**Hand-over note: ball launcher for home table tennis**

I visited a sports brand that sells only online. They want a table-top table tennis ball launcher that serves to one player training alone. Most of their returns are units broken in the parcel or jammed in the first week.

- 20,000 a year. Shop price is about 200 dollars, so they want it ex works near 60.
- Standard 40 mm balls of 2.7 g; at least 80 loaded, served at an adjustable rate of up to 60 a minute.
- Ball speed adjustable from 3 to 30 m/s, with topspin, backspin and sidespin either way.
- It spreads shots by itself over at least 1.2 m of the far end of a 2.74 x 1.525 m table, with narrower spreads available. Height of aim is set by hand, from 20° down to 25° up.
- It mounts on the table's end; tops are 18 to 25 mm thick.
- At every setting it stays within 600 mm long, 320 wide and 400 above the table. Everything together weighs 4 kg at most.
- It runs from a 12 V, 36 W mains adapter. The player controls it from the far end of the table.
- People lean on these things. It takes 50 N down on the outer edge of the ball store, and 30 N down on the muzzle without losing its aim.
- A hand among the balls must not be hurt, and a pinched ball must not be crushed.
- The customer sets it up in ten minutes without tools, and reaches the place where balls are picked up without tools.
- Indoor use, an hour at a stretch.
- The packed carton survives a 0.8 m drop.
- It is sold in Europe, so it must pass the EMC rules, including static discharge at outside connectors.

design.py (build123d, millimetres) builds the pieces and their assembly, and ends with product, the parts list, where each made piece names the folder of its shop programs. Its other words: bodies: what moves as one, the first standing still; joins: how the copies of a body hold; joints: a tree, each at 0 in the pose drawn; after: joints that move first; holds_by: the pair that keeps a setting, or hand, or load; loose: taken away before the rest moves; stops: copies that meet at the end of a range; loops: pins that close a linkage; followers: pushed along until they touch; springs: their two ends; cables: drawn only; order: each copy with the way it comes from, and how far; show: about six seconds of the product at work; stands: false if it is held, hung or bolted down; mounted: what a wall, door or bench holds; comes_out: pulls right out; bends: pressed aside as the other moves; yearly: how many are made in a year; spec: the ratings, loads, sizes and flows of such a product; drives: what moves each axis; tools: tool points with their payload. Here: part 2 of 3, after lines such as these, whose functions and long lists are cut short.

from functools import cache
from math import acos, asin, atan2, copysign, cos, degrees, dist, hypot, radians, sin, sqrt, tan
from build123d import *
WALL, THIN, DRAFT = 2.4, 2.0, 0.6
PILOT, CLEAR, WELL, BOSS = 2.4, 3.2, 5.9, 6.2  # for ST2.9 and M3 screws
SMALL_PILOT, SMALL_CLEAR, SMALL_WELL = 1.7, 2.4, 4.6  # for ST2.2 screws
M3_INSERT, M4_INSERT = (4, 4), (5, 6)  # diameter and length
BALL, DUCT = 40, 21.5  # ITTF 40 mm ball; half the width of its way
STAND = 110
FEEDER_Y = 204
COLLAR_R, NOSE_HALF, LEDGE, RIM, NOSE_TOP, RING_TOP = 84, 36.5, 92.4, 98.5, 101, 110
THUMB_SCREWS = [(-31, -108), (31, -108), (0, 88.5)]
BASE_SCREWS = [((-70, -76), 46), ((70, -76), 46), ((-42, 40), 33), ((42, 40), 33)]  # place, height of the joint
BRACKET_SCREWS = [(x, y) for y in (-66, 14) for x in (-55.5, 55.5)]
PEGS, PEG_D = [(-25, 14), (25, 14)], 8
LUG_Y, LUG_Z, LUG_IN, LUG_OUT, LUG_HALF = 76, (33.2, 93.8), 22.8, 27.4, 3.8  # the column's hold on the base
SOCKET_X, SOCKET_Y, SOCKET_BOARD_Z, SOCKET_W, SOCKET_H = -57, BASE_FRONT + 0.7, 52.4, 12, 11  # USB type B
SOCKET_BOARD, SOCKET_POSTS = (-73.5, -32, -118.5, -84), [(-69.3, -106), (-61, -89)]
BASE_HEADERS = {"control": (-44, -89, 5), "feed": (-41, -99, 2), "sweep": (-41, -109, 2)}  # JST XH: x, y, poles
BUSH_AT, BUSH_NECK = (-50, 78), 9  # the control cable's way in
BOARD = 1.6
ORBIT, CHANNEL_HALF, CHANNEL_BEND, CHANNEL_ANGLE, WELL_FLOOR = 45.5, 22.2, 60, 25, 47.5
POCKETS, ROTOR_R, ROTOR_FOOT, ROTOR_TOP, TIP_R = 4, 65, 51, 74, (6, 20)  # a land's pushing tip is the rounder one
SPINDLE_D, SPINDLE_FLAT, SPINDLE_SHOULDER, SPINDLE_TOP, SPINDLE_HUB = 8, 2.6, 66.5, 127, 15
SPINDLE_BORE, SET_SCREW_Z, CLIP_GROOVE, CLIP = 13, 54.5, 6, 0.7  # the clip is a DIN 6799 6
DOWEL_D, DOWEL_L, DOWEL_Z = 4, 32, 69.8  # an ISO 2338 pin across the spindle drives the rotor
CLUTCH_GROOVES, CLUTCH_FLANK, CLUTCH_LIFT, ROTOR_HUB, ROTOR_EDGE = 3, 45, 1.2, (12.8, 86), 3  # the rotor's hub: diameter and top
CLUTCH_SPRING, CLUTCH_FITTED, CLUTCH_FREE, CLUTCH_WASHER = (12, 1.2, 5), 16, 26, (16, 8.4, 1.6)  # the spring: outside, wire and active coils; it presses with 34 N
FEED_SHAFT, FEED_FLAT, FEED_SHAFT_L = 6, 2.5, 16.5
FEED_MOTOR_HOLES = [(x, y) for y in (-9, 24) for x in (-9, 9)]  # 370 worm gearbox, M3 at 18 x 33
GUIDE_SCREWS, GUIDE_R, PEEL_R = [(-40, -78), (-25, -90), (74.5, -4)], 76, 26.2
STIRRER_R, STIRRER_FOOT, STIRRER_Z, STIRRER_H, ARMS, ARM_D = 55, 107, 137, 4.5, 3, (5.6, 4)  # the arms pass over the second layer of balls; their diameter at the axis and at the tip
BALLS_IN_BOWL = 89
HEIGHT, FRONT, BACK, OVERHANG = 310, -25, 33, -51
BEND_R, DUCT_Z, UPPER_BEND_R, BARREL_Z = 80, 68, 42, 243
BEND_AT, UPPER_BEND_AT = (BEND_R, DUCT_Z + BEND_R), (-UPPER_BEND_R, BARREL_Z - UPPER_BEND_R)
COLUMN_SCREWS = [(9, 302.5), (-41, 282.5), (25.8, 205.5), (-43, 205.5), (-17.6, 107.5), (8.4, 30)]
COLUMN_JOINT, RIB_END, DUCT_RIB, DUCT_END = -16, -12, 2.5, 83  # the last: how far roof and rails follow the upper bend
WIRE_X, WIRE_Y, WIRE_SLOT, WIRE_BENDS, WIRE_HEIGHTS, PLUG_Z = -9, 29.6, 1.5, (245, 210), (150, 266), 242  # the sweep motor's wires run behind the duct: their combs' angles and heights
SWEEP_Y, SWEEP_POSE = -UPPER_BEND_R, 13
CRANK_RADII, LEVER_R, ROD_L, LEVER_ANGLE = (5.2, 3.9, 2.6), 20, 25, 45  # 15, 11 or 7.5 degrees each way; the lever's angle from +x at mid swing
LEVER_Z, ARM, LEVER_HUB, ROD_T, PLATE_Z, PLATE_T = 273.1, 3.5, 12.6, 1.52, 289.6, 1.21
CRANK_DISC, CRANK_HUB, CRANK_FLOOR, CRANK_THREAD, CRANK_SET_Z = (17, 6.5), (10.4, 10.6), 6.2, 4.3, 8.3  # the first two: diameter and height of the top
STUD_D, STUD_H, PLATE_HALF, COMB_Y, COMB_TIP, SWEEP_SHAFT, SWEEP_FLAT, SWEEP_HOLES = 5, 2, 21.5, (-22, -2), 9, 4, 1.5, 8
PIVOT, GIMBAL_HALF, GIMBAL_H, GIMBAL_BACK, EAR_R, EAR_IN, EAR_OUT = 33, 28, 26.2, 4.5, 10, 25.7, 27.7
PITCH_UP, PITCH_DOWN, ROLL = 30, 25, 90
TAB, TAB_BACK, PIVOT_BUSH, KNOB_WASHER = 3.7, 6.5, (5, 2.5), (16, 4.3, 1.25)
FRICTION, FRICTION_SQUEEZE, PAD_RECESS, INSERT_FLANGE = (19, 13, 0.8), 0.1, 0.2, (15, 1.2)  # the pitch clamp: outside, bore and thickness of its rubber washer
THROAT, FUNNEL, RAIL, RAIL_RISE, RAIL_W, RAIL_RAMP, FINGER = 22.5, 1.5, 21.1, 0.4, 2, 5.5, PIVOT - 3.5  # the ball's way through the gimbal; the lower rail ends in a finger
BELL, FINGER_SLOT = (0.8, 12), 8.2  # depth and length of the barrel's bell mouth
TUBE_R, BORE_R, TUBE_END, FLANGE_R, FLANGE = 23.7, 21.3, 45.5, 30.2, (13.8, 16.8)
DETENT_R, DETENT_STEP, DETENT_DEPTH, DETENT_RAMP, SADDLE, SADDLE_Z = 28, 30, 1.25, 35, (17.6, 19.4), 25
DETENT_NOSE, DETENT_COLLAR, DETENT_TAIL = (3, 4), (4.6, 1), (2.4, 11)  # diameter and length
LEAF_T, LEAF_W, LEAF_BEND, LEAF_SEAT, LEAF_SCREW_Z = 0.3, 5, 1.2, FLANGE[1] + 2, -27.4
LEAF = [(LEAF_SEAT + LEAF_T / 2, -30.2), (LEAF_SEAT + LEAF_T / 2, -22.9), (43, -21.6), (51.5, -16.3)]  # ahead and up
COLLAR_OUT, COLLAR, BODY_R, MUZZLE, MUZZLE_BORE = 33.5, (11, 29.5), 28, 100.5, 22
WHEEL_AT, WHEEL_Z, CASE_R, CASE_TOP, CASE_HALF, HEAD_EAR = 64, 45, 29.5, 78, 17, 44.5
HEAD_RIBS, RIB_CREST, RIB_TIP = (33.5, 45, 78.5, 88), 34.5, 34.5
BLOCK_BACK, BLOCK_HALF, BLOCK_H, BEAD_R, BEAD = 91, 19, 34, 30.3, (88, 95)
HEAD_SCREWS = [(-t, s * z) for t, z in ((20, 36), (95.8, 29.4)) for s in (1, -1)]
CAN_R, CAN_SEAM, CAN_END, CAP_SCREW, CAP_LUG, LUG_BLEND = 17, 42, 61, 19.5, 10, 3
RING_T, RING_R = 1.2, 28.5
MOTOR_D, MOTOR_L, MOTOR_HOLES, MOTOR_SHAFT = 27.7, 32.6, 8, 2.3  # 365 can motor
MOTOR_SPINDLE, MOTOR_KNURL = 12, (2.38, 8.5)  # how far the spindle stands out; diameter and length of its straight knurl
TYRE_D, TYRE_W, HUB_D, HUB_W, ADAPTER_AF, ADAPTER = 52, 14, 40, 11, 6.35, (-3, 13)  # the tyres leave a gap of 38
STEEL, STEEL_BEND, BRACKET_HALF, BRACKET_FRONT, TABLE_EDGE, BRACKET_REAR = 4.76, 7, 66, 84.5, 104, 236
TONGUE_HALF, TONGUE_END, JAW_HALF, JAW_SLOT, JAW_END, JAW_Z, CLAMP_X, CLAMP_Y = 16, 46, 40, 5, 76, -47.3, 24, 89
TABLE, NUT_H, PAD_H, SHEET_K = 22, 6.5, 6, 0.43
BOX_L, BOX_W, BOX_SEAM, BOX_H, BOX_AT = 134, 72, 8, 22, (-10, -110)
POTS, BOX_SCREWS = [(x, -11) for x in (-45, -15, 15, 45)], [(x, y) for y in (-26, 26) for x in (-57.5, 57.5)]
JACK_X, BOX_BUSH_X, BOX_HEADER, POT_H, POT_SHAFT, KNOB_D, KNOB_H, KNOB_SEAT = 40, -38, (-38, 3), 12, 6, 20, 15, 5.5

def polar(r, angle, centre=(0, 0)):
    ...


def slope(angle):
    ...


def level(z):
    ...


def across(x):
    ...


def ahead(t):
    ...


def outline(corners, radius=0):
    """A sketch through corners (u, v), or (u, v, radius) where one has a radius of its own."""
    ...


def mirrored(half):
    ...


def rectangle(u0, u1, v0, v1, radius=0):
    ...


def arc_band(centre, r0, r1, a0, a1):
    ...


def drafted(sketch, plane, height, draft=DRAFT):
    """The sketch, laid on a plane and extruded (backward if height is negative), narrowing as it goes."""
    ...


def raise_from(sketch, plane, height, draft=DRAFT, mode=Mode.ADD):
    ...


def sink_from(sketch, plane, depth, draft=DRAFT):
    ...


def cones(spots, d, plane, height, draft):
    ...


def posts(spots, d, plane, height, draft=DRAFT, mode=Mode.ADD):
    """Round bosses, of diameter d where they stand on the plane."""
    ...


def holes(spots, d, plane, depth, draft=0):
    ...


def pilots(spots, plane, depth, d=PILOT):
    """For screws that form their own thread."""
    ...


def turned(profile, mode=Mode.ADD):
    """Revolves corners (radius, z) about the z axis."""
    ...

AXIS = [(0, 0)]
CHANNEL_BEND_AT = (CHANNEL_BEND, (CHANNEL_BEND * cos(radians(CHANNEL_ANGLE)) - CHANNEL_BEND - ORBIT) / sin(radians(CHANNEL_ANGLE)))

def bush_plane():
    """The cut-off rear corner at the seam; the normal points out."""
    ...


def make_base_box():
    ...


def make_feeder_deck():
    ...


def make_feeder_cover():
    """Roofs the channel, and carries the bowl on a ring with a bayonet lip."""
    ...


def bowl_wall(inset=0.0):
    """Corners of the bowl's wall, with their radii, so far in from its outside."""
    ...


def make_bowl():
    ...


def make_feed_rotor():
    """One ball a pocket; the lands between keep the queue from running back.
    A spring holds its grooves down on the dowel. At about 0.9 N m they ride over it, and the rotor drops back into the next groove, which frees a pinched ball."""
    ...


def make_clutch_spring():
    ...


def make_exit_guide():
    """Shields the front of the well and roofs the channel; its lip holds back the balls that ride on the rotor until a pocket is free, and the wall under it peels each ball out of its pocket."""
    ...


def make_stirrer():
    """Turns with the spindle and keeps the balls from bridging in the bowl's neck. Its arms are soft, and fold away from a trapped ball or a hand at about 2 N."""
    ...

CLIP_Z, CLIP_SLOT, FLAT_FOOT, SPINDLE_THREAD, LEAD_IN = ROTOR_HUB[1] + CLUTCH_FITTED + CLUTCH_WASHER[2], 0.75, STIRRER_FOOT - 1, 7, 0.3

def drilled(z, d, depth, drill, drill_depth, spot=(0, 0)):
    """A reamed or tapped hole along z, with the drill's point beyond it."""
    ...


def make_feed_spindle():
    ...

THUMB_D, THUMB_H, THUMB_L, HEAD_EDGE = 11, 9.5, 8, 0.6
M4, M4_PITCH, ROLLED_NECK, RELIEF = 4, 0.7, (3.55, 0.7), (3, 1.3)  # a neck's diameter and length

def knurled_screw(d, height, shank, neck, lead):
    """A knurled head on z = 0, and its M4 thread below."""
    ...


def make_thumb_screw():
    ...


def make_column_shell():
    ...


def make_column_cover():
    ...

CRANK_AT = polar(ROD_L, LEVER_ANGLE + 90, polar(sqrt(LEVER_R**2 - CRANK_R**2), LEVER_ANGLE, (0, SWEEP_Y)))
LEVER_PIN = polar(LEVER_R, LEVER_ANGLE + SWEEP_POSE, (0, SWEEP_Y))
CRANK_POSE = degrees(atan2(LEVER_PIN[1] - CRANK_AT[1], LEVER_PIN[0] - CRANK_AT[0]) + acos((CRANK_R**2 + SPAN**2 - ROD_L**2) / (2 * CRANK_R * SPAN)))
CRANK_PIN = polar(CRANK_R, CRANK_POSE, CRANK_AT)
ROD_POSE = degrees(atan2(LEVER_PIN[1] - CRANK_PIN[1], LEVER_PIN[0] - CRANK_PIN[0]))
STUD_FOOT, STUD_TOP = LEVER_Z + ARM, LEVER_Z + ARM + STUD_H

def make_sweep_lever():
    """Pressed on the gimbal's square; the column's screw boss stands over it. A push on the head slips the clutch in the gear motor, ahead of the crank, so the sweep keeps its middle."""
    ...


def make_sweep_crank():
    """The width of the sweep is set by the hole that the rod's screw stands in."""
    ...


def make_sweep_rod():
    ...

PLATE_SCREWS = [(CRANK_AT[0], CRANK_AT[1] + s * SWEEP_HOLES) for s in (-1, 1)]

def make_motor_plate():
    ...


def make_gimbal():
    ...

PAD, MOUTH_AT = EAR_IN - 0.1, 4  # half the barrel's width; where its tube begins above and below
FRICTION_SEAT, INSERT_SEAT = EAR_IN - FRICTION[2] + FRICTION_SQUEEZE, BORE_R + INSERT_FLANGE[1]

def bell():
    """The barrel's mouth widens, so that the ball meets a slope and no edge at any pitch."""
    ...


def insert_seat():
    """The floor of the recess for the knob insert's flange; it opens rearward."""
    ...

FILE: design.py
@cache
def make_barrel():
    """Pitches between the gimbal's ears; the head rolls on it."""
    throat = MOUTH_AT + BELL[1]
    with BuildPart() as part:
        posts(AXIS, 2 * TUBE_R, ahead(FLANGE[0]), -FLANGE[0] - EAR_R)
        posts(AXIS, 2 * TUBE_R, ahead(FLANGE[0]), TUBE_END - FLANGE[0])
        with BuildPart() as pads:
            raise_from(rectangle(-PAD - 0.1, PAD + 0.1, -EAR_R - 1, EAR_R + 1), ahead(EAR_R), -2 * EAR_R)
            posts(AXIS, 2 * EAR_R - 0.6, across(-30), 60, 0, Mode.INTERSECT)
        lobe = [polar(EAR_R - 0.3, a) for a in (70, 0, -70)]
        with BuildSketch() as relief:  # the rear end is cut back above and below, to pass the ball at any pitch
            with BuildLine():
                Polyline(lobe[0], (-MOUTH_AT, 17), (-MOUTH_AT, 30), (12, 30), (12, -30), (-MOUTH_AT, -30), (-MOUTH_AT, -17), lobe[2])
                ThreePointArc(*lobe)
            make_face()
        sink_from(relief.sketch, across(-30), 60, 0)
        posts(AXIS, 2 * FLANGE_R, ahead(FLANGE[0]), FLANGE[1] - FLANGE[0], 1)
        vee = outline([(t - DETENT_DEPTH, s * (0.65 + t / slope(DETENT_RAMP))) for t, s in ((1.5, -1), (1.5, 1), (-0.3, 1), (-0.3, -1))])
        for k in range(-ROLL // DETENT_STEP, ROLL // DETENT_STEP + 1):
            radial = Plane((0, -FLANGE[1], 0), x_dir=(0, -1, 0), z_dir=(sin(radians(k * DETENT_STEP)), 0, cos(radians(k * DETENT_STEP))))
            sink_from(vee, radial.offset(DETENT_R - 2.4), 6, 0)
        for s in (-1, 1):  # roll stops
            raise_from(outline([(s * SADDLE_Z, -11), (s * SADDLE_Z, -16), (s * (SADDLE_Z - 3), -16), (s * (SADDLE_Z - 3), -11)]), ahead(FLANGE[1]), SADDLE[1] - FLANGE[1])
        sink_from(rectangle(-3.4, 3.4, -TUBE_R - 1, -BORE_R + 2), ahead(TUBE_END), FLANGE[1] - TUBE_END)
        raise_from(rectangle(-2.9, 2.9, -FLANGE_R + 0.3, -TUBE_R - 1), ahead(FLANGE[1]), LEAF_SEAT - FLANGE[1])
        holes([(0, LEAF_SCREW_Z)], SMALL_PILOT, ahead(LEAF_SEAT), FLANGE[0] - LEAF_SEAT)
        holes(AXIS, 2 * BORE_R, ahead(throat), TUBE_END - throat, -DRAFT)
        add(bell(), mode=Mode.SUBTRACT)
        holes(AXIS, M3_INSERT[0], across(-30), 10)
        sink_from(rectangle(-RAIL_W / 2 - 0.6, RAIL_W / 2 + 0.6, -TUBE_R - 1, 1 - BORE_R), ahead(MOUTH_AT - 1), FINGER_SLOT - MOUTH_AT + 1)  # takes the gimbal's finger when the head looks down
        holes(AXIS, 2 * EAR_R, across(FRICTION_SEAT), 2)  # the rubber washer's seat and spigot
        posts(AXIS, FRICTION[1] - 0.2, across(FRICTION_SEAT), PAD - PAD_RECESS - FRICTION_SEAT, 0)
        holes(AXIS, M4_INSERT[0] - 0.1, across(30), -10)
        half = INSERT_FLANGE[0] / 2 + 0.15  # the insert's flange lies inside, so the knob can't draw it out, and backs the wall under the rubber washer
        sink_from(outline([(EAR_R, -half - 0.15), (-half, -half, half - 0.1), (-half, half, half - 0.1), (EAR_R, half + 0.15)]), insert_seat(), -2, 0)
    return part.part


PITCH_KNOB, KNOB_COLLAR, KNOB_SHANK, KNOB_LEAD = (16, 12), (9, 1), 7.5, 0.5


@cache
def make_pitch_knob():
    """Pivot and clamp on the right. Turned to 0.35 N m it presses the ear on the rubber washer with 440 N, which holds 3.4 N m."""
    (d, _), (collar, step) = PITCH_KNOB, KNOB_COLLAR
    with BuildPart() as part:
        knurled_screw(*PITCH_KNOB, KNOB_SHANK, RELIEF, KNOB_LEAD)
        turned([(collar / 2, 0), (d / 2, 0), (d / 2, step + HEAD_EDGE), (d / 2 - HEAD_EDGE, step), (collar / 2, step)], Mode.SUBTRACT)
    return part.part


def slab(t0, t1):
    """All between two stations along the barrel, narrowing away from the head's seam."""
    return drafted(rectangle(-t1, -t0, -90, 90), across(0), 40)


def drum(r, t0, t1, edge=0.0):
    with BuildPart() as part:
        posts(AXIS, 2 * r, ahead(t0 - 1), t1 - t0 + 2, 0)
        add(slab(t0, t1), mode=Mode.INTERSECT)
        if edge:
            fillet(part.edges().filter_by(GeomType.LINE, reverse=True), edge)
    return part.part


def case_outline(inset=0.0):
    with BuildSketch() as sketch:
        with Locations((-WHEEL_AT, 0)):
            SlotOverall(2 * (CASE_TOP - inset), 2 * (CASE_R - inset), rotation=90)
        add(rectangle(-WHEEL_AT, -COLLAR[0] - 0.5 - inset, inset - HEAD_EAR, HEAD_EAR - inset, 8 - inset))
        fillet([v for v in sketch.vertices() if abs(v.X + WHEEL_AT - CASE_R + inset) < 0.01 and abs(abs(v.Y) - HEAD_EAR + inset) < 0.01], 0.6 + inset)
    return sketch.sketch


MOTOR_AT = (-WHEEL_AT, WHEEL_Z)
CAP_SCREWS = [(-WHEEL_AT + s * CAP_SCREW, WHEEL_Z) for s in (-1, 1)]
MOTOR_SCREWS = [(-WHEEL_AT + s * MOTOR_HOLES, WHEEL_Z) for s in (-1, 1)]
MOTOR_VENTS = [(-WHEEL_AT, WHEEL_Z + s * 9.5) for s in (-1, 1)]  # the wheel fans the motor through them
HEAD_WALL = COLLAR[1] - WALL  # the collar's front wall: second seat on the barrel, and the detent spring's abutment


def can_outline(grow=0.0):
    """A motor's can, into which its two screw lugs are blended."""
    with BuildSketch() as sketch:
        Circle(CAN_R + grow)
        with Locations([(s * CAP_SCREW, 0) for s in (-1, 1)]):
            Circle(3.5 + grow)
        fillet([v for v in sketch.vertices() if abs(v.Y) > 1], LUG_BLEND - grow)
    return sketch.sketch


@cache
def head_skin():
    """One half of the head, from its seam toward +x, with the motor's can on top."""
    with BuildPart() as part:
        raise_from(case_outline(), across(0), CASE_HALF, 1)
        fillet(part.faces().sort_by(Axis.X)[-1].edges(), 3.4)
        add([drum(COLLAR_OUT, *COLLAR, 1.5), drum(BODY_R, COLLAR[0] + 5, MUZZLE), drum(BEAD_R, *BEAD, 1.8)])
        with BuildPart() as block:
            raise_from(rectangle(-MUZZLE, -BLOCK_BACK, -BLOCK_H, BLOCK_H, 1), across(0), BLOCK_HALF)
        with BuildSketch(ahead(0)) as lens:
            with BuildLine():
                arc = ThreePointArc((CASE_HALF - 1, RIB_TIP + 0.7), (RIB_CREST, 0), (CASE_HALF - 1, -RIB_TIP - 0.7))
                Line(arc @ 0, arc @ 1)
            make_face()
        for t in HEAD_RIBS:
            add(Solid.extrude(lens.sketch.face(), (0, -MUZZLE, 0)) & slab(t - 1.25, t + 1.25))
        rise = CAN_SEAM - CASE_HALF + 1
        raise_from(can_outline(rise * slope(DRAFT)), across(CASE_HALF - 1).shift_origin((CASE_HALF - 1, *MOTOR_AT)), rise)
    return part.part


@cache
def head_room():
    with BuildPart() as part:
        raise_from(case_outline(THIN), across(0), CASE_HALF - WALL, 1)
        fillet(part.faces().sort_by(Axis.X)[-1].edges(), 1)
        add([drum(COLLAR_OUT - WALL, COLLAR[0] + WALL, HEAD_WALL + 1), drum(BODY_R - WALL, COLLAR[0] + 5, MUZZLE - WALL), drum(BEAD_R - WALL, BEAD[0] + 1, BEAD[1] - WALL)])
        raise_from(rectangle(WALL - MUZZLE, -BLOCK_BACK + 3, WALL - BLOCK_H, BLOCK_H - WALL), across(0), BLOCK_HALF - WALL - 0.6)
        wall = across(40)
        sink_from(rectangle(-COLLAR[1] - 0.3, -HEAD_WALL + 0.4, -60, 60), wall, -41)
        sink_from(rectangle(-TUBE_END - 2.6, -TUBE_END + 0.2, -20, 20), wall, -41)
        sink_from(rectangle(-MUZZLE + 1, -TUBE_END - 1, -1.1, 1.1), wall, MUZZLE_BORE - 40 - 0.3)
        posts(HEAD_SCREWS, 9, across(20), -21, DRAFT, Mode.SUBTRACT)
    return part.part


def head_half(detent):
    """What both halves share; detent is the side (1 up, -1 down) that faces the barrel's grooves once the half is turned into place."""
    with BuildPart(mode=Mode.PRIVATE) as room:
        add(head_room())
        sink_from(rectangle(-SADDLE[1] - 0.35, -SADDLE[0] + 0.35, *sorted((detent * (SADDLE_Z - 0.35), detent * 34))), across(40), -41)
    add(head_skin())
    add(room.part, mode=Mode.SUBTRACT)
    holes(AXIS, 2 * TUBE_R + 0.3, ahead(0), FLANGE[1])
    holes(AXIS, 2 * TUBE_R + 0.05, ahead(FLANGE[1]), COLLAR[1])
    holes(AXIS, 2 * BORE_R + 3.8, ahead(COLLAR[1]), WHEEL_AT - COLLAR[1])
    holes(AXIS, 2 * MUZZLE_BORE, ahead(MUZZLE + 1), -4)
    holes([(0, detent * DETENT_R)], DETENT_NOSE[0] + 0.2, ahead(FLANGE[1]), 4)
    holes([(0, detent * DETENT_R)], DETENT_TAIL[0] + 0.2, ahead(HEAD_WALL - 1), 5)
    holes([MOTOR_AT], MOTOR_D + 2.2, across(CAN_SEAM), CASE_HALF - CAN_SEAM, DRAFT)
    holes([MOTOR_AT], 10.2, across(CASE_HALF), -WALL)
    holes(MOTOR_SCREWS, 2.7, across(CASE_HALF), -WALL)
    holes(MOTOR_VENTS, 4, across(CASE_HALF), -WALL)
    pilots(CAP_SCREWS, across(CAN_SEAM), -9, SMALL_PILOT + 0.1)
    holes(CAP_SCREWS, 3.4, across(CASE_HALF - WALL), CAN_SEAM - CASE_HALF - 8.5, DRAFT)


HOUSING_FLOOR, PLATE_FLOOR = 11, 3  # under the wells of the four screws


@cache
def make_head_housing():
    with BuildPart() as part:
        head_half(1)
        holes(HEAD_SCREWS, WELL, across(20), HOUSING_FLOOR - 20, DRAFT)
        pilots(HEAD_SCREWS, across(0), HOUSING_FLOOR)
        holes(HEAD_SCREWS, 5.6, across(0), 1.2, 3)
    return part.part


@cache
def make_head_side_plate():
    # The left half; it also keeps the head on the barrel's flange
    with BuildPart() as part:
        head_half(-1)
        posts(HEAD_SCREWS, 5.4, across(0), -1, 3)
        holes(HEAD_SCREWS, WELL + 0.1, across(20), PLATE_FLOOR - 20, DRAFT)
        holes(HEAD_SCREWS, CLEAR, across(-1), PLATE_FLOOR + 1)
    return part.part


CAP_NOTCH, LEAD_Z = 24, CAN_SEAM + 12.6


def cap_notch():
    """The lead's way out."""
    return drafted(rectangle(CAN_R - 4, CAN_R + 2, -1.6, 1.6), Plane(origin=(0, 0, 0), x_dir=polar(1, CAP_NOTCH)), 14.5)


@cache
def make_motor_cap():
    height, lugs = CAN_END - CAN_SEAM, [(s * CAP_SCREW, 0) for s in (-1, 1)]
    with BuildPart() as part:
        posts(AXIS, 2 * CAN_R, level(0), height)
        fillet(part.faces().sort_by(Axis.Z)[-1].edges(), 1.5)
        raise_from(can_outline(-0.05), level(0), CAP_LUG)
        holes(AXIS, 2 * (CAN_R - THIN), level(0), height - THIN, DRAFT)
        holes(lugs, SMALL_WELL + 0.1, level(CAP_LUG), 3 - CAP_LUG, DRAFT)
        holes(lugs, SMALL_CLEAR, level(0), 3)
        add(cap_notch(), mode=Mode.SUBTRACT)
    return part.part


@cache
def make_spin_ring():
    """Its ticks tell the spin at each roll."""
    with BuildPart() as part:
        turned([(MUZZLE_BORE + 0.2, 0), (RING_R, 0), (RING_R - 0.1, RING_T, 0.4), (MUZZLE_BORE + 0.3, RING_T, 0.4)])
        for angle in range(45, 360, 90):
            sink_from(arc_band((0, 0), 24.6, 26.4, angle - 11, angle + 11), level(RING_T), -0.3, 5)
    return part.part


def hexagon(flats):
    with BuildSketch() as sketch:
        RegularPolygon(flats / 2, 6, major_radius=False)
    return sketch.sketch


TYRE_BORE = HUB_D / 2 - 2 * THIN


@cache
def make_wheel_hub():
    half, web, rim = HUB_W / 2, ADAPTER[0], HUB_D / 2
    with BuildPart() as part:
        turned([(0, web - THIN), (rim - THIN, web - THIN), (rim - THIN + 0.02, -half), (rim - 0.05, -half), (rim, web - 1), (rim - 0.15, half), (rim - THIN + 0.15, half), (rim - THIN, web), (0, web)])
        for angle in range(0, 360, 60):  # the tyre's rubber runs through these windows
            sink_from(arc_band((0, 0), TYRE_BORE + 0.2, rim - THIN - 0.1, angle - 15, angle + 15), level(web), -THIN, 0)
        posts(AXIS, 11, level(web), TYRE_W / 2 - web, 1)
        sink_from(hexagon(ADAPTER_AF + 0.3), level(TYRE_W / 2), web - TYRE_W / 2)
        holes(AXIS, CLEAR, level(web), -THIN)
    return part.part


@cache
def make_tyre():
    """Rubber of 55 Shore A, bonded to the hub; it closes round the rim and through the web, so that it can't lift or walk off."""
    half, web = TYRE_W / 2, ADAPTER[0]
    with BuildPart() as part:
        turned([(TYRE_BORE, web - THIN), (TYRE_BORE + 0.1, -half), (TYRE_D / 2, -half, 1), (TYRE_D / 2, half, 1), (TYRE_BORE + 0.2, half), (TYRE_BORE, web)])
        add(make_wheel_hub(), mode=Mode.SUBTRACT)
    return part.part


ADAPTER_SEAT, ADAPTER_THREAD = ADAPTER[1] - CASE_HALF + MOTOR_SPINDLE, 5


@cache
def make_wheel_adapter():
    """Pressed over the knurl of the motor's spindle until it seats on the spindle's end; its hexagon drives the wheel."""
    low, high = ADAPTER
    with BuildPart() as part:
        raise_from(hexagon(ADAPTER_AF), level(low), high - low, 0)
        holes(AXIS, MOTOR_SHAFT, level(high), -ADAPTER_SEAT)
        holes(AXIS, MOTOR_SHAFT + 2 * LEAD_IN, level(high), -0.5, 45)
        drilled(low, 3, ADAPTER_THREAD, 2.5, ADAPTER_THREAD + 0.8)  # M3
    return part.part


DETENT_TIP = FLANGE[1] - DETENT_DEPTH
DETENT_SEAT = DETENT_TIP + DETENT_NOSE[1] + DETENT_COLLAR[1] + 0.2
SPRING_D, SPRING_WIRE, SPRING_FITTED, SPRING_FREE = 4, 0.5, HEAD_WALL - DETENT_SEAT, 8.6


def detent_profile():
    nose, collar, tail = (d / 2 for d, _ in (DETENT_NOSE, DETENT_COLLAR, DETENT_TAIL))
    seat = DETENT_SEAT - DETENT_TIP
    end = seat + DETENT_TAIL[1]
    return [(0, 0), (0.6, 0), (nose, (nose - 0.6) * slope(DETENT_RAMP)), (nose, seat - DETENT_COLLAR[1]), (collar, seat - DETENT_COLLAR[1]), (collar, seat), (tail, seat), (tail, end), (0, end)]


@cache
def make_detent_pin():
    with BuildPart() as part:
        turned(detent_profile())
    return part.part


@cache
def make_detent_spring():
    with BuildPart() as part:
        posts(AXIS, SPRING_D, level(0), SPRING_FITTED, 0)
        holes(AXIS, SPRING_D - 2 * SPRING_WIRE, level(0), SPRING_FITTED)
    return part.part


def strip(corners, thickness, radius):
    """The edge of a sheet that is bent along these corners of its middle line."""
    runs = [(Vector(b) - Vector(a)).normalized() for a, b in zip(corners, corners[1:])]
    sides = {1: [], -1: []}
    for corner, before, after in zip(corners, runs[:1] + runs, runs + runs[-1:]):
        mitre, turn = Vector(0, 0, 1).cross(before + after) / (1 + before.dot(after)), before.cross(after).Z
        for s, points in sides.items():
            p = Vector(corner) + mitre * s * thickness / 2
            points.append((p.X, p.Y, 0 if before is after else radius if turn * s > 0 else radius + thickness))
    return outline(sides[1] + sides[-1][::-1])


@cache
def make_ball_spring():
    """Holds the first ball of the queue back from the wheels."""
    with BuildPart() as part:
        raise_from(strip([(-t, z) for t, z in LEAF], LEAF_T, LEAF_BEND), across(-LEAF_W / 2), LEAF_W, 0)
        holes([(0, LEAF_SCREW_Z)], SMALL_CLEAR, ahead(LEAF_SEAT), LEAF_T)
    return part.part


# Table bracket, control box and boards

LEG_Y, JAW_MIDDLE = TABLE_EDGE + STEEL_BEND + STEEL / 2, JAW_Z - STEEL / 2
LEG = [(TABLE_EDGE - 1, -STEEL / 2), (LEG_Y, -STEEL / 2), (LEG_Y, JAW_MIDDLE), (JAW_END, JAW_MIDDLE)]
JAW_TIP = 2 * LEG_Y - JAW_Z - JAW_END - 4 * (STEEL_BEND + STEEL / 2) + radians(180) * (STEEL_BEND + SHEET_K * STEEL)  # before it is folded
BRACKET_HOLES = [((x, y + FEEDER_Y), d) for spots, d in ((BRACKET_SCREWS, 5), (PEGS, PEG_D + 0.3)) for x, y in spots]
JAW_HOLE, BRACKET_R = 10.5, 6


BRACKET_OUTLINE = mirrored([(BRACKET_HALF, BRACKET_REAR, BRACKET_R), (BRACKET_HALF, BRACKET_FRONT, BRACKET_R), (TONGUE_HALF, BRACKET_FRONT, BRACKET_R), (TONGUE_HALF, TONGUE_END, BRACKET_R)])
SLOT_END = LEG[0][0] - JAW_SLOT / 2
JAW_WINDOW = [(JAW_HALF + JAW_SLOT, JAW_TIP + JAW_SLOT, BRACKET_R + JAW_SLOT), (JAW_HALF + JAW_SLOT, SLOT_END, JAW_SLOT / 2 - 0.1), (JAW_HALF, SLOT_END, JAW_SLOT / 2 - 0.1)]


@cache
def make_table_bracket():
    """Its front lies on the table."""
    with BuildPart() as part:
        raise_from(outline(BRACKET_OUTLINE), level(0), -STEEL, 0)
        sink_from(outline(mirrored([*JAW_WINDOW, (JAW_HALF, LEG[0][0])])), level(0), -STEEL, 0)
        raise_from(strip(LEG, STEEL, STEEL_BEND), across(-JAW_HALF), 2 * JAW_HALF, 0)
        fillet(part.edges().filter_by(Axis.Z).filter_by(lambda e: abs(e.center().Y - JAW_END) < 0.01 and e.center().Z < JAW_Z), BRACKET_R)
        holes([(s * CLAMP_X, CLAMP_Y) for s in (-1, 1)], JAW_HOLE, level(JAW_Z), -STEEL)
        for spot, d in BRACKET_HOLES:
            holes([spot], d, level(0), -STEEL)
    return part.part


def box_outline(inset=0.0):
    return rectangle(inset - BOX_L / 2, BOX_L / 2 - inset, inset - BOX_W / 2, BOX_W / 2 - inset, 8 - inset)


BOX_BOARD_Z = BOX_SEAM - BOARD
BOX_NOTCHES = [(JACK_X, 11.2), (BOX_BUSH_X, BUSH_NECK)]  # place and height


def box_notches():
    return [drafted(rectangle(x - 4.75, x + 4.75, BOX_W / 2 - 5, BOX_W / 2 + 2), level(BOX_SEAM), height) for x, height in BOX_NOTCHES]


@cache
def make_control_tray():
    with BuildPart() as part:
        raise_from(box_outline(), level(BOX_SEAM), -BOX_SEAM, 2)
        fillet(part.faces().sort_by(Axis.Z)[0].edges(), 2)
        raise_from(box_outline(WALL / 2 + 0.05), level(BOX_SEAM), 1.5)
        sink_from(box_outline(WALL - 0.05), level(BOX_SEAM + 1.5), THIN - BOX_SEAM - 1.5, 2)
        for x, _ in BOX_NOTCHES:
            sink_from(rectangle(x - 4.8, x + 4.8, BOX_W / 2 - 4, BOX_W / 2), level(BOX_SEAM + 2), -2, 0)
        posts(BOX_SCREWS, 10, level(1), BOX_BOARD_Z - 1, 2)
        holes(BOX_SCREWS, WELL + 0.4, level(0), BOX_BOARD_Z - THIN, 1)
        holes(BOX_SCREWS, CLEAR, level(BOX_BOARD_Z), -THIN)
        posts([(x, -11) for x in (-30, 0, 30)] + [(0, 28)], 3.4, level(1), BOX_BOARD_Z - 1, 2)  # props under the board
    return part.part


@cache
def make_control_cover():
    with BuildPart() as part:
        raise_from(box_outline(), level(BOX_SEAM), BOX_H - BOX_SEAM, 2)
        fillet(part.faces().sort_by(Axis.Z)[-1].edges(), 2)
        sink_from(box_outline(WALL), level(BOX_SEAM), POT_H, 2)
        sink_from(box_outline(WALL / 2 - 0.1), level(BOX_SEAM), 1.8, 2)
        posts(BOX_SCREWS, BOSS, level(BOX_SEAM + POT_H), -POT_H)
        pilots(BOX_SCREWS, level(BOX_SEAM), POT_H - 0.4)
        holes(POTS, 7.3, level(BOX_H), BOX_SEAM + POT_H - BOX_H)
        add(box_notches(), mode=Mode.SUBTRACT)
        tick = rectangle(KNOB_D / 2 + 1, KNOB_D / 2 + 3.5, -0.5, 0.5)
        add([drafted(tick, Plane((*pot, BOX_H), x_dir=polar(1, a)), -0.3, 5) for pot in POTS for a in range(-60, 241, 60)], mode=Mode.SUBTRACT)
    return part.part


@cache
def make_control_knob():
    with BuildPart() as part:
        posts(AXIS, KNOB_D, level(0), KNOB_H, 4)
        fillet(part.faces().sort_by(Axis.Z)[-1].edges(), 1)
        add(cones([polar(KNOB_D / 2 - 1, a) for a in range(15, 360, 30)], 2.8, level(0), KNOB_H - 2, 4))
        holes(AXIS, KNOB_D - 3.6, level(0), KNOB_H - THIN, 4)
        posts(AXIS, 9.2, level(KNOB_H - THIN), -KNOB_SEAT)
        holes(AXIS, POT_SHAFT - 0.1, level(KNOB_H - THIN), -KNOB_SEAT)  # for a split shaft of 18 teeth
        sink_from(rectangle(-KNOB_D / 2 + 2.5, -2, -0.5, 0.5), level(KNOB_H), -0.4, 5)  # the pointer
    return part.part


CONTROL_BOARD, BOARD_R, JACK_MOUTH = (-63, 63, -33, 33), 5, 13.75  # the last from the jack's rear tag


@cache
def make_control_board():
    with BuildPart() as part:
        extrude(rectangle(*CONTROL_BOARD, BOARD_R), BOARD)
        holes(BOX_SCREWS, CLEAR, level(0), BOARD)
        with BuildSketch():  # for the tags of jack and pots
            for x, y, turn in ((0, -JACK_MOUTH, 0), (0, 6 - JACK_MOUTH, 0), (-4.7, 3 - JACK_MOUTH, 90)):
                with Locations((JACK_X + x, BOX_W / 2 + y)):
                    SlotOverall(3, 1, turn)
            with Locations([(x + s * 4.8, y) for x, y in POTS for s in (-1, 1)]):
                SlotOverall(1.8, 1.1, 90)
        extrude(amount=BOARD, mode=Mode.SUBTRACT)
    return part.part


def underside(x, y):
    """A place on the socket board, which hangs parts down."""
    return -x, y


@cache
def make_socket_board():
    x0, x1, y0, y1 = SOCKET_BOARD
    with BuildPart() as part:
        extrude(rectangle(-x1, -x0, y0, y1, 2), BOARD)
        holes([underside(*p) for p in SOCKET_POSTS], CLEAR, level(0), BOARD)
        holes([underside(SOCKET_X + s * 6, SOCKET_Y + 10.35) for s in (-1, 1)], 2.3, level(0), BOARD)  # for the USB socket's legs
    return part.part


# Bought parts


@cache
def pan_screw(d, length, head, height, tapping=False):
    tip = [(d / 10, -length), (d / 2, 0.8 * d - length)] if tapping else [(0.38 * d, -length), (d / 2, 0.12 * d - length)]
    with BuildPart() as part:
        turned([(0, -length), *tip, (d / 2, 0), (head / 2, 0), (head / 2, 0.5 * height), (0.32 * head, height), (0, height)])
        for w, h in ((0.26 * head, 0.06 * head), (0.06 * head, 0.26 * head)):
            sink_from(rectangle(-w, w, -h, h), level(height), -0.55 * height, 0)
    return part.part


def tapping_screw(length):
    return pan_screw(2.9, length, 5.5, 2.4, True)


def small_screw(length):
    return pan_screw(2.2, length, 4.2, 1.8, True)


@cache
def tube(outer, bore, height):
    with BuildPart() as part:
        posts(AXIS, outer, level(0), height, 0)
        holes(AXIS, bore, level(0), height)
    return part.part


@cache
def nut(flats, thread, height):
    with BuildPart() as part:
        extrude(hexagon(flats), height)
        holes(AXIS, thread, level(0), height)
    return part.part


@cache
def set_screw(d, length):
    with BuildPart() as part:
        turned([(0, -length), (0.38 * d, -length), (d / 2, 0.12 * d - length), (d / 2, 0), (0, 0)])
        sink_from(hexagon(d / 2), level(0), -d / 2, 0)
    return part.part


@cache
def make_flanged_insert():
    """The flange's underside is z = 0."""
    flange, thickness = INSERT_FLANGE
    with BuildPart() as part:
        posts(AXIS, flange, level(0), thickness, 0)
        posts(AXIS, M4_INSERT[0], level(0), thickness - 4, 0)
        holes(AXIS, M4, level(thickness), -4)
    return part.part


@cache
def make_dowel():
    r = DOWEL_D / 2
    with BuildPart() as part:
        turned([(0, 0), (r - 0.4, 0), (r, 0.4), (r, DOWEL_L - 0.4), (r - 0.4, DOWEL_L), (0, DOWEL_L)])
    return part.part


@cache
def make_clip():
    with BuildPart() as part:
        add(tube(12, CLIP_GROOVE, CLIP))
        sink_from(outline([(0, -2.6), (2, -2.6), (7, -4.5), (7, 4.5), (2, 2.6), (0, 2.6)]), level(0), CLIP, 0)
    return part.part


@cache
def make_ball():
    with BuildPart() as part:
        Sphere(BALL / 2)
    return part.part


def flatted_shaft(d, flat, low, start, high):
    with BuildPart() as part:
        posts(AXIS, d, level(low), high - low, 0)
        sink_from(rectangle(flat, d, -d, d), level(start), high - start, 0)
    return part.part


@cache
def make_feed_motor():
    """370 worm gear motor; its four bosses end at z = 0."""
    with BuildPart() as part:
        raise_from(rectangle(-16, 16, -15, 31, 3), level(-2.5), -21.5, 0)
        posts(FEED_MOTOR_HOLES, 7, level(0), -2.5, 0)
        posts(AXIS, 11, level(-0.5), -2, 0)
        posts([(0, -13.2)], 24.4, ahead(-31), -30.8, 0)
        posts([(0, -13.2)], 6.4, ahead(-61), -2.6, 0)
        for s in (-1, 1):
            raise_from(rectangle(s * 9 - 0.3, s * 9 + 0.3, -14.4, -12), ahead(-61), -4.8, 0)
        holes(FEED_MOTOR_HOLES, 3, level(0), -6)
        holes(AXIS, FEED_SHAFT + 0.06, level(0), -20)
    return part.part


@cache
def make_feed_motor_shaft():
    return flatted_shaft(FEED_SHAFT - 0.03, FEED_FLAT, -19.95, 4, FEED_SHAFT_L)


@cache
def make_sweep_motor():
    """030 worm gear motor with a slip clutch in its output gear; its output face is z = 0."""
    with BuildPart() as part:
        raise_from(rectangle(-11, 11, -13, 13, 2), level(0), 16, 0)
        posts([(0, 8)], 15.5, ahead(13), 19, 0)
        for s in (-1, 1):
            raise_from(rectangle(s * 5 - 0.3, s * 5 + 0.3, 7, 9), ahead(31), 3, 0)
        posts(AXIS, SWEEP_SHAFT + 2.8, level(0), -1.1, 0)
        holes([(0, s * SWEEP_HOLES) for s in (-1, 1)], 2.5, level(0), 4.5)
        holes(AXIS, SWEEP_SHAFT + 0.06, level(-1.1), 15)
    return part.part


@cache
def make_sweep_motor_shaft():
    return flatted_shaft(SWEEP_SHAFT - 0.03, SWEEP_FLAT, -13.85, 1.6, PLATE_Z + PLATE_T - STUD_TOP - CRANK_FLOOR)


@cache
def make_wheel_motor():
    """365 can motor; its front face is z = 0."""
    with BuildPart() as part:
        turned([(0, -2.4), (5, -2.4), (5, 0), (MOTOR_D / 2, 0, 1), (MOTOR_D / 2, MOTOR_L, 0.5), (5, MOTOR_L), (5, MOTOR_L + 2.5), (0, MOTOR_L + 2.5)])
        for angle in (CAP_NOTCH + 14, CAP_NOTCH + 194):
            raise_from(rectangle(9.7, 10.3, -1.4, 1.4), Plane((0, 0, MOTOR_L), x_dir=polar(1, angle)), 5, 0)
        holes([(s * MOTOR_HOLES, 0) for s in (-1, 1)], 2.5, level(0), 4)
        holes(AXIS, MOTOR_SHAFT + 0.06, level(-2.4), MOTOR_L + 4.9)
        holes(AXIS, 23, level(5), MOTOR_L - 8)
    return part.part

@cache
def make_wheel_motor_rotor():
    """Its rear end is flush with the rear bush, so a press can bear on it."""
    d, length = MOTOR_KNURL
    with BuildPart() as part:
        posts(AXIS, MOTOR_SHAFT, level(length - MOTOR_SPINDLE), MOTOR_SPINDLE - length + MOTOR_L + 2.5, 0)
        raise_from(outline([polar(MOTOR_SHAFT - d / 2 if k % 2 else d / 2, k * 15) for k in range(24)]), level(-MOTOR_SPINDLE), length, 0)
        posts(AXIS, 22, level(5.05), MOTOR_L - 8.1, 0)
    return part.part


@cache
def make_usb_socket():
    """USB type B; its mouth is y = 0, and it stands on z = 0."""
    with BuildPart() as part:
        raise_from(rectangle(-SOCKET_W / 2, SOCKET_W / 2, 0, 16.4), level(0), SOCKET_H, 0)
        sink_from(rectangle(-4.2, 4.2, 1.7, 9.3), ahead(0), -9, 0)
    return part.part


@cache
def make_usb_plug():
    with BuildPart() as part:
        raise_from(rectangle(-4.15, 4.15, 1.75, 9.25), ahead(1), -10, 0)
        raise_from(rectangle(-6.2, 6.2, -1.3, 12.3, 1.5), ahead(1), 9, 0)
        raise_from(rectangle(-5.6, 5.6, 0.2, 10.8, 2), ahead(10), 8, 5)
        for t in (3, 5.5, 8):  # grip ridges
            raise_from(rectangle(-6.6, 6.6, 1.5, 9.5), ahead(t - 0.5), 1, 0)
        posts([(0, 5.5)], 6.2, ahead(18), 5, 8)
        for k in range(3):  # ribs of the strain relief
            posts([(0, 5.5)], 7.6 - 0.7 * k, ahead(18.6 + 1.6 * k), 0.9, 0)
    return part.part


@cache
def make_header(poles):
    """JST XH header with its keyed plug."""
    with BuildPart() as part:
        raise_from(rectangle(-1.25 * poles - 1.2, 1.25 * poles + 1.2, -2.9, 2.9), level(0), 7, 0)
        raise_from(rectangle(-1.25 * poles - 0.4, 1.25 * poles + 0.4, -2, 2), level(7), 2.8, 0)
    return part.part


SIDE_PLUG, LINE_PLUG = 12, 24  # from the pins to the plug's back; a mated pair's length


@cache
def make_side_header():
    """JST S5B-XH-A with its keyed plug; its pins stand on y = 0, and the wires leave toward +y."""
    with BuildPart() as part:
        raise_from(rectangle(-7.45, 7.45, -2.3, 9.2), level(0), 6.1, 0)
        raise_from(rectangle(-6.65, 6.65, 9.2, SIDE_PLUG), level(1.2), 4.1, 0)
    return part.part


@cache
def make_line_plug():
    """A mated pair of JST SM plugs with two poles, and its latch."""
    with BuildPart() as part:
        raise_from(rectangle(-3.8, 3.8, -2.8, 2.8, 0.5), level(-LINE_PLUG / 2), LINE_PLUG, 0)
        raise_from(rectangle(-1.8, 1.8, -5.4, -2.8), level(-5), 12, 0)
    return part.part


CABLE_D, LEAD_D, WIRE_D = 5.4, 2.6, 1.2


@cache
def make_cable_bush():
    """Its square neck lies in a notch; the wall's outside is z = 0."""
    with BuildPart() as part:
        half = BUSH_NECK / 2 - 0.03
        raise_from(rectangle(-half, half, -half, half), level(0.3), -3.4, 0)
        raise_from(rectangle(-6, 6, -half, half), level(-3.1), -1.6, 0)
        raise_from(rectangle(-6, 6, -half, half, 1), level(0.3), 1.6, 0)
        posts(AXIS, 8.4, level(1.9), 6, 6)
        holes(AXIS, CABLE_D + 0.1, level(-5), 13)
    return part.part


@cache
def make_splitter():
    with BuildPart() as part:
        turned([(0, -6), (3.6, -6, 1), (2.8, 6, 1), (0, 6)])
    return part.part


@cache
def make_cable_clip():
    with BuildPart() as part:
        raise_from(rectangle(-6, 6, -7, 7, 1), level(0), 1.4, 0)
        raise_from(rectangle(-4, 4, 0.7, 7, 1), across(-2), 4, 0)
        sink_from(rectangle(-2.8, 2.8, 1.4, 5.8), across(-2), 4, 0)
    return part.part


CLAMP_STUD, PAD_SOCKET, M8_PITCH = 30, 2.5, 1.25
CLAMP_OPEN = STEEL + TABLE + PAD_H + JAW_Z + NUT_H  # until the pad meets the nut
CLAMP_SHUT = TABLE + PAD_SOCKET + CLAMP_STUD + JAW_Z  # until the knob meets the jaw


@cache
def make_clamp_screw():
    """Star knob with an M8 stud; the stud's tip is z = 0."""
    with BuildPart() as part:
        turned([(0, 0), (2.7, 0), (2.7, -4), (4, -4.5), (4, -CLAMP_STUD), (7, -CLAMP_STUD), (7.5, -CLAMP_STUD - 7), (16, -CLAMP_STUD - 8, 2), (16, -CLAMP_STUD - 17, 2), (0, -CLAMP_STUD - 17)])
        holes([polar(18, a) for a in range(0, 360, 60)], 11, level(-CLAMP_STUD), -18)
    return part.part


@cache
def make_clamp_pad():
    with BuildPart() as part:
        turned([(0, 0), (10, 0), (10, -2), (5.5, -PAD_H), (2.7, -PAD_H), (2.7, -PAD_SOCKET), (0, -PAD_SOCKET)])
    return part.part


@cache
def make_pot():
    with BuildPart() as part:
        raise_from(rectangle(-4.8, 4.8, -6.5, 4.9), level(0), POT_H, 0)
        posts(AXIS, 7, level(POT_H), 6, 0)
        holes(AXIS, POT_SHAFT + 0.06, level(4), POT_H + 2)
    return part.part


KNOB_Z = BOX_H + 0.6


@cache
def make_pot_shaft():
    top = KNOB_Z + KNOB_H - THIN - BOX_SEAM
    with BuildPart() as part:
        posts(AXIS, POT_SHAFT, level(4.05), top - 4.05, 0)
        sink_from(rectangle(-4, 4, -0.5, 0.5), level(top), -7, 0)
    return part.part


MAINS_L, MAINS_W, MAINS_H, MAINS_AT = 100, 46, 30, (-20, -182)


@cache
def make_mains_adapter():
    """With an IEC C8 inlet at one end and its lead at the other."""
    with BuildPart() as part:
        raise_from(rectangle(-MAINS_L / 2, MAINS_L / 2, -MAINS_W / 2, MAINS_W / 2, 4), level(0), MAINS_H, 0)
        fillet(part.faces().sort_by(Axis.Z)[-1].edges(), 2.5)
        posts([(0, MAINS_H / 2)], 8, across(MAINS_L / 2), 12, 6)
        holes([(s * 4.3, MAINS_H / 2) for s in (-1, 1)], 9, across(-MAINS_L / 2), 15)
        posts([(s * 4.3, MAINS_H / 2) for s in (-1, 1)], 2.4, across(15 - MAINS_L / 2), -12, 0)
    return part.part


@cache
def make_power_plug():
    """5.5 x 2.1 barrel plug; its shoulder is z = 0."""
    with BuildPart() as part:
        turned([(0, 0), (1, 0), (1, -9.4), (2.75, -9.4), (2.75, 0), (4.6, 0, 0.8), (4.6, 17, 2), (2.6, 28), (0, 28)])
    return part.part


@cache
def make_jack():
    """5.5 x 2.1 barrel jack; its mouth is y = 0."""
    with BuildPart() as part:
        raise_from(rectangle(-4.5, 4.5, -14.4, 0), level(0), 11, 0)
        holes([(0, 6.5)], 6.3, ahead(0), 9.5)
        posts([(0, 6.5)], 2, ahead(9.5), -8, 0)
    return part.part


# Places

ROBOT = Pos(0, 0, STAND)
FEEDER = ROBOT * Pos(0, FEEDER_Y, 0)
GIMBAL = ROBOT * Pos(0, SWEEP_Y, BARREL_Z) * Rot(0, 0, SWEEP_POSE)
HEAD = GIMBAL * Pos(0, -PIVOT, 0)
HALVES = [HEAD, HEAD * Rot(0, 180, 0)]
WHEELS = [half * Pos(0, *MOTOR_AT) * Location(Plane.YZ) for half in HALVES]
CONTROL = Pos(*BOX_AT, 0)
DOWN, RIGHT, LEFT, FORWARD = Rot(0, 180, 0), Rot(0, 90, 0), Rot(0, -90, 0), Rot(90, 0, 0)  # where a piece's +z points
LEVER = ROBOT * Pos(0, SWEEP_Y, LEVER_Z) * Rot(0, 0, LEVER_ANGLE + SWEEP_POSE)
CRANK = ROBOT * Pos(*CRANK_AT, STUD_TOP) * Rot(0, 0, CRANK_POSE)
ROD_PINS = [ROBOT * Pos(*CRANK_PIN, STUD_TOP) * DOWN, ROBOT * Pos(*LEVER_PIN, STUD_FOOT)]
SWEEP_MOTOR = ROBOT * Pos(*CRANK_AT, PLATE_Z + PLATE_T)
FEED_MOTOR = FEEDER * Pos(0, 0, WELL_FLOOR - WALL)
SOCKET = FEEDER * Pos(SOCKET_X, SOCKET_Y, SOCKET_BOARD_Z) * DOWN
BASE_BUSH = FEEDER * Location(bush_plane()) * Pos(0, 0, -0.15)
BOX_BUSH = CONTROL * Pos(BOX_BUSH_X, BOX_W / 2 - 0.1, BOX_SEAM + BUSH_NECK / 2) * Rot(-90, 0, 0)
HEADERS = {name: FEEDER * Pos(x, y, SOCKET_BOARD_Z) * DOWN for name, (x, y, _) in BASE_HEADERS.items()}
CLAMPS = [ROBOT * Pos(s * CLAMP_X, CLAMP_Y, -STEEL - TABLE) for s in (-1, 1)]
LEAD_TIES = [wheel * Rot(0, 0, CAP_NOTCH) * Pos(CAN_R - THIN - 3.2, 0, LEAD_Z) * RIGHT for wheel in WHEELS]
POWER_PLUG, MAINS = CONTROL * Pos(JACK_X, BOX_W / 2, BOX_SEAM + 6.5) * Rot(-90, 0, 0), Pos(*MAINS_AT, 0)
KNOBS = [CONTROL * Pos(*pot, 0) * Rot(0, 0, -90) for pot in POTS]
SPLITTER = ROBOT * Pos(-40, 34, 111) * Rot(-130, 0, 0)
CLIP_PLACE = ROBOT * Pos(-14, BACK - 0.23, 238) * Rot(-90, 0, 0)
SWEEP_PLUG = ROBOT * Pos(WIRE_X, WIRE_Y - 2.3, PLUG_Z)
FIRST_BALL = BALL + 0.05  # ahead of the pitch axis
NECK_BALLS = [(*polar(ORBIT, angle), z + BALL / 2 + 0.05) for z, angles in ((ROTOR_TOP, (45, 135)), (LEDGE + THIN, (-115, -62, -9, 90, 179.7))) for angle in angles]


def duct_point(s):
    """The middle of a ball that is so far back along its way from the sweep axis."""
    runs = [radians(90) * UPPER_BEND_R, UPPER_BEND_AT[1] - BEND_AT[1], radians(90) * BEND_R]
    if s < runs[0]:
        return 0, *polar(UPPER_BEND_R, 90 - degrees(s / UPPER_BEND_R), UPPER_BEND_AT)
    if (s := s - runs[0]) < runs[1]:
        return 0, 0, UPPER_BEND_AT[1] - s
    if (s := s - runs[1]) < runs[2]:
        return 0, *polar(BEND_R, 180 + degrees(s / BEND_R), BEND_AT)
    s, z = max(s - runs[2] + BEND_R - FEEDER_Y - CHANNEL_BEND_AT[1], 0), WELL_FLOOR + BALL / 2 + 0.02
    turn = min(degrees(s / CHANNEL_BEND), CHANNEL_ANGLE)
    x, y = polar(s - radians(turn) * CHANNEL_BEND, 90 - turn, polar(CHANNEL_BEND, 180 - turn, CHANNEL_BEND_AT))
    return x, y + FEEDER_Y, z


@cache
def queue():
    """The balls between the well and the gimbal, each against the next."""
    balls, s = [duct_point(8.6)], 8.6
    while len(balls) < 7:
        s += 0.02
        if dist(duct_point(s), balls[-1]) >= BALL + 0.01:
            balls.append(duct_point(s))
    return balls


@cache
def heap():
    """The balls in the bowl above the stirrer: each drops to the lowest place that is left."""
    corners, r = bowl_wall(WALL), BALL / 2 + 0.02
    wall = FilletPolyline([c[:2] for c in corners], radius=[c[2] for c in corners[1:-1]])
    marks = [wall @ (k / 400) for k in range(401)]

    @cache
    def lowest(radius):
        return max([STIRRER_Z + STIRRER_H + r, *(p.Y + sqrt(r**2 - (p.X - radius) ** 2) for p in marks if abs(p.X - radius) < r)])

    spots, balls = {(x, y): lowest(hypot(x, y)) for x in range(-110, 111, 2) for y in range(-110, 111, 2) if hypot(x, y) < 110.5}, []
    while len(balls) < BALLS_IN_BOWL:
        (x, y), z = min(spots.items(), key=lambda item: (round(item[1], 1), -hypot(*item[0])))
        for (u, v), height in spots.items():
            if (gap := 4 * r**2 - (u - x) ** 2 - (v - y) ** 2) > 0:
                spots[u, v] = max(height, z + sqrt(gap))
        balls.append((x, y, z))
    return balls


if __name__ == "__main__":
    m3_insert, m3_screw, m4_insert = tube(M3_INSERT[0], 3, -M3_INSERT[1]), pan_screw(3, 6, 5.6, 2.4), tube(M4_INSERT[0], 4, -M4_INSERT[1])
    lugs = [(s, z, RIGHT if s > 0 else LEFT) for z in LUG_Z for s in (-1, 1)]
    assembly = Compound(children=[
        FEEDER * make_base_box(),  # Base box-1
        FEEDER * make_feeder_deck(),  # Feeder deck-1
        FEEDER * make_feeder_cover(),  # Feeder cover-1
        FEEDER * make_bowl(),  # Bowl-1
        FEEDER * make_feed_rotor(),  # Feed rotor-1
        FEEDER * make_exit_guide(),  # Exit guide-1
        FEEDER * make_stirrer(),  # Stirrer-1
        FEEDER * make_feed_spindle(),  # Feed spindle-1
        FEED_MOTOR * make_feed_motor(),  # Feed motor-1
        FEED_MOTOR * make_feed_motor_shaft(),  # Feed motor shaft-1
        *[FEEDER * Pos(*p, WELL_FLOOR) * m3_screw for p in FEED_MOTOR_HOLES],  # Feed motor screw
        FEEDER * Pos(FEED_FLAT + 5, 0, SET_SCREW_Z) * RIGHT * set_screw(4, 5),  # Spindle set screw-1
        FEEDER * Pos(-DOWEL_L / 2, 0, DOWEL_Z) * RIGHT * make_dowel(),  # Rotor dowel-1
        FEEDER * Pos(0, 0, ROTOR_HUB[1]) * make_clutch_spring(),  # Clutch spring-1
        FEEDER * Pos(0, 0, CLIP_Z - CLUTCH_WASHER[2]) * tube(*CLUTCH_WASHER),  # Clutch washer-1
        FEEDER * Pos(0, 0, CLIP_Z + 0.02) * make_clip(),  # Rotor clip-1
        FEEDER * Pos(0, 0, SPINDLE_TOP + THIN) * pan_screw(3, 8, 5.6, 2.4),  # Stirrer screw-1
        *[FEEDER * Pos(*p, LEDGE + THIN) * tapping_screw(9.5) for p in GUIDE_SCREWS],  # Guide screw
        *[FEEDER * Pos(*p, joint - WALL) * DOWN * tapping_screw(13) for p, joint in BASE_SCREWS],  # Base screw
        *[FEEDER * Pos(*p, RIM) * m4_insert for p in THUMB_SCREWS],  # Deck insert
        *[FEEDER * Pos(*p, 0) * DOWN * m4_insert for p in BRACKET_SCREWS],  # Base insert
        *[FEEDER * Pos(*p, NOSE_TOP) * make_thumb_screw() for p in THUMB_SCREWS],  # Thumb screw
        *[FEEDER * Pos(*p, -STEEL) * DOWN * pan_screw(4, 10, 8, 3.1) for p in BRACKET_SCREWS],  # Bracket screw
        FEEDER * Pos(0, 0, SOCKET_BOARD_Z + BOARD) * DOWN * make_socket_board(),  # Socket board-1
        *[FEEDER * Pos(*p, SOCKET_BOARD_Z) * DOWN * tapping_screw(9.5) for p in SOCKET_POSTS],  # Board screw
        SOCKET * make_usb_socket(),  # Head socket-1
        SOCKET * make_usb_plug(),  # Head plug-1
        HEADERS["control"] * make_header(5),  # Cable connector-1
        CONTROL * Pos(*BOX_HEADER, BOX_SEAM) * make_side_header(),  # Control connector-1
        SWEEP_PLUG * make_line_plug(),  # Sweep plug-1
        *[HEADERS[name] * make_header(2) for name in ("feed", "sweep")],  # Motor connector
        *[place * make_cable_bush() for place in (BASE_BUSH, BOX_BUSH)],  # Cable bush
        SPLITTER * make_splitter(),  # Lead splitter-1
        CLIP_PLACE * make_cable_clip(),  # Lead clip-1
        ROBOT * make_column_shell(),  # Column shell-1
        ROBOT * make_column_cover(),  # Column cover-1
        *[ROBOT * Pos(COLUMN_JOINT - WALL, *p) * LEFT * tapping_screw(13) for p in COLUMN_SCREWS],  # Column screw
        *[ROBOT * Pos(s * (LUG_OUT - 0.04), LUG_Y, z) * turn * m3_insert for s, z, turn in lugs],  # Lug insert
        *[ROBOT * Pos(s * (LUG_OUT + THIN), LUG_Y, z) * turn * m3_screw for s, z, turn in lugs],  # Lug screw
        ROBOT * Pos(0, 0, PLATE_Z) * make_motor_plate(),  # Motor plate-1
        SWEEP_MOTOR * make_sweep_motor(),  # Sweep motor-1
        SWEEP_MOTOR * Rot(0, 0, CRANK_POSE + 90) * DOWN * make_sweep_motor_shaft(),  # Sweep motor shaft-1
        *[ROBOT * Pos(*p, PLATE_Z) * DOWN * pan_screw(2.5, 5, 5, 2.1) for p in PLATE_SCREWS],  # Sweep motor screw
        CRANK * make_sweep_crank(),  # Sweep crank-1
        ROBOT * Pos(*CRANK_PIN, (STUD_FOOT + STUD_TOP - ROD_T) / 2) * Rot(0, 0, ROD_POSE) * make_sweep_rod(),  # Sweep rod-1
        LEVER * make_sweep_lever(),  # Sweep lever-1
        CRANK * Pos(0, -SWEEP_FLAT - 3, CRANK_SET_Z) * FORWARD * set_screw(3, 3),  # Crank set screw-1
        *[pin * tube(STUD_D, CLEAR, STUD_H) for pin in ROD_PINS],  # Rod bush
        *[pin * Pos(0, 0, STUD_H) * tube(7, CLEAR, 0.5) for pin in ROD_PINS],  # Rod washer
        *[pin * Pos(0, 0, STUD_H + 0.5) * m3_screw for pin in ROD_PINS],  # Rod screw
        GIMBAL * make_gimbal(),  # Gimbal-1
        HEAD * make_barrel(),  # Barrel-1
        HEAD * Pos(-PAD, 0, 0) * LEFT * m3_insert,  # Pivot insert-1
        HEAD * Pos(INSERT_SEAT, 0, 0) * LEFT * make_flanged_insert(),  # Knob insert-1
        HEAD * Pos(-PAD, 0, 0) * LEFT * tube(PIVOT_BUSH[0], CLEAR, PIVOT_BUSH[1]),  # Pivot bush-1
        HEAD * Pos(-PAD - PIVOT_BUSH[1], 0, 0) * LEFT * m3_screw,  # Pivot screw-1
        HEAD * Pos(FRICTION_SEAT, 0, 0) * RIGHT * tube(*FRICTION),  # Friction washer-1
        HEAD * Pos(EAR_OUT + 0.09, 0, 0) * RIGHT * tube(*KNOB_WASHER),  # Knob washer-1
        HEAD * Pos(EAR_OUT + 0.09 + KNOB_WASHER[2], 0, 0) * RIGHT * make_pitch_knob(),  # Pitch knob-1
        HEAD * make_ball_spring(),  # Ball spring-1
        HEAD * Pos(0, -LEAF_SEAT - LEAF_T, LEAF_SCREW_Z) * FORWARD * small_screw(4.5),  # Spring screw-1
        HALVES[0] * make_head_housing(),  # Head housing-1
        HALVES[1] * make_head_side_plate(),  # Head side plate-1
        *[HEAD * Pos(-PLATE_FLOOR, *p) * LEFT * tapping_screw(13) for p in HEAD_SCREWS],  # Head screw
        HEAD * Pos(0, -DETENT_TIP, DETENT_R) * FORWARD * make_detent_pin(),  # Detent pin-1
        HEAD * Pos(0, -DETENT_SEAT, DETENT_R) * FORWARD * make_detent_spring(),  # Detent spring-1
        HEAD * Location(ahead(MUZZLE)) * make_spin_ring(),  # Spin ring-1
        *[wheel * Pos(0, 0, CASE_HALF) * make_wheel_motor() for wheel in WHEELS],  # Wheel motor
        *[wheel * Pos(0, 0, CASE_HALF) * make_wheel_motor_rotor() for wheel in WHEELS],  # Wheel motor rotor
        *[half * Pos(CASE_HALF - WALL, *p) * LEFT * pan_screw(2.5, 5, 5, 2.1) for half in HALVES for p in MOTOR_SCREWS],  # Wheel motor screw
        *[wheel * Pos(0, 0, CAN_SEAM) * make_motor_cap() for wheel in WHEELS],  # Motor cap
        *[half * Pos(CAN_SEAM + 3, *p) * RIGHT * small_screw(9.5) for half in HALVES for p in CAP_SCREWS],  # Cap screw
        *[tie * tube(4.8, LEAD_D + 0.1, 2.4) for tie in LEAD_TIES],  # Lead tie
        *[wheel * make_wheel_adapter() for wheel in WHEELS],  # Wheel adapter
        *[wheel * make_wheel_hub() for wheel in WHEELS],  # Wheel hub
        *[wheel * make_tyre() for wheel in WHEELS],  # Tyre
        *[wheel * Pos(0, 0, ADAPTER[0] - THIN) * DOWN * m3_screw for wheel in WHEELS],  # Wheel screw
        ROBOT * make_table_bracket(),  # Table bracket-1
        *[ROBOT * Pos(s * CLAMP_X, CLAMP_Y, JAW_Z) * nut(14, 8, NUT_H) for s in (-1, 1)],  # Weld nut
        *[clamp * Pos(0, 0, -PAD_SOCKET) * make_clamp_screw() for clamp in CLAMPS],  # Clamp screw
        *[clamp * make_clamp_pad() for clamp in CLAMPS],  # Clamp pad
        CONTROL * make_control_tray(),  # Control tray-1
        CONTROL * make_control_cover(),  # Control cover-1
        CONTROL * Pos(0, 0, BOX_BOARD_Z) * make_control_board(),  # Control board-1
        CONTROL * Pos(JACK_X, BOX_W / 2, BOX_SEAM) * make_jack(),  # Power jack-1
        POWER_PLUG * make_power_plug(),  # Power plug-1
        MAINS * make_mains_adapter(),  # Mains adapter-1
        *[CONTROL * Pos(*p, BOX_BOARD_Z - THIN) * DOWN * tapping_screw(13) for p in BOX_SCREWS],  # Control screw
        CONTROL * Pos(*POTS[0], BOX_SEAM) * make_pot(),  # Switch pot-1
        KNOBS[0] * Pos(0, 0, BOX_SEAM) * make_pot_shaft(),  # Switch pot shaft-1
        *[CONTROL * Pos(*p, BOX_SEAM) * make_pot() for p in POTS[1:]],  # Speed pot
        *[knob * Pos(0, 0, BOX_SEAM) * make_pot_shaft() for knob in KNOBS[1:]],  # Speed pot shaft
        *[CONTROL * Pos(*p, BOX_H) * nut(10, 7, 2) for p in POTS],  # Pot nut
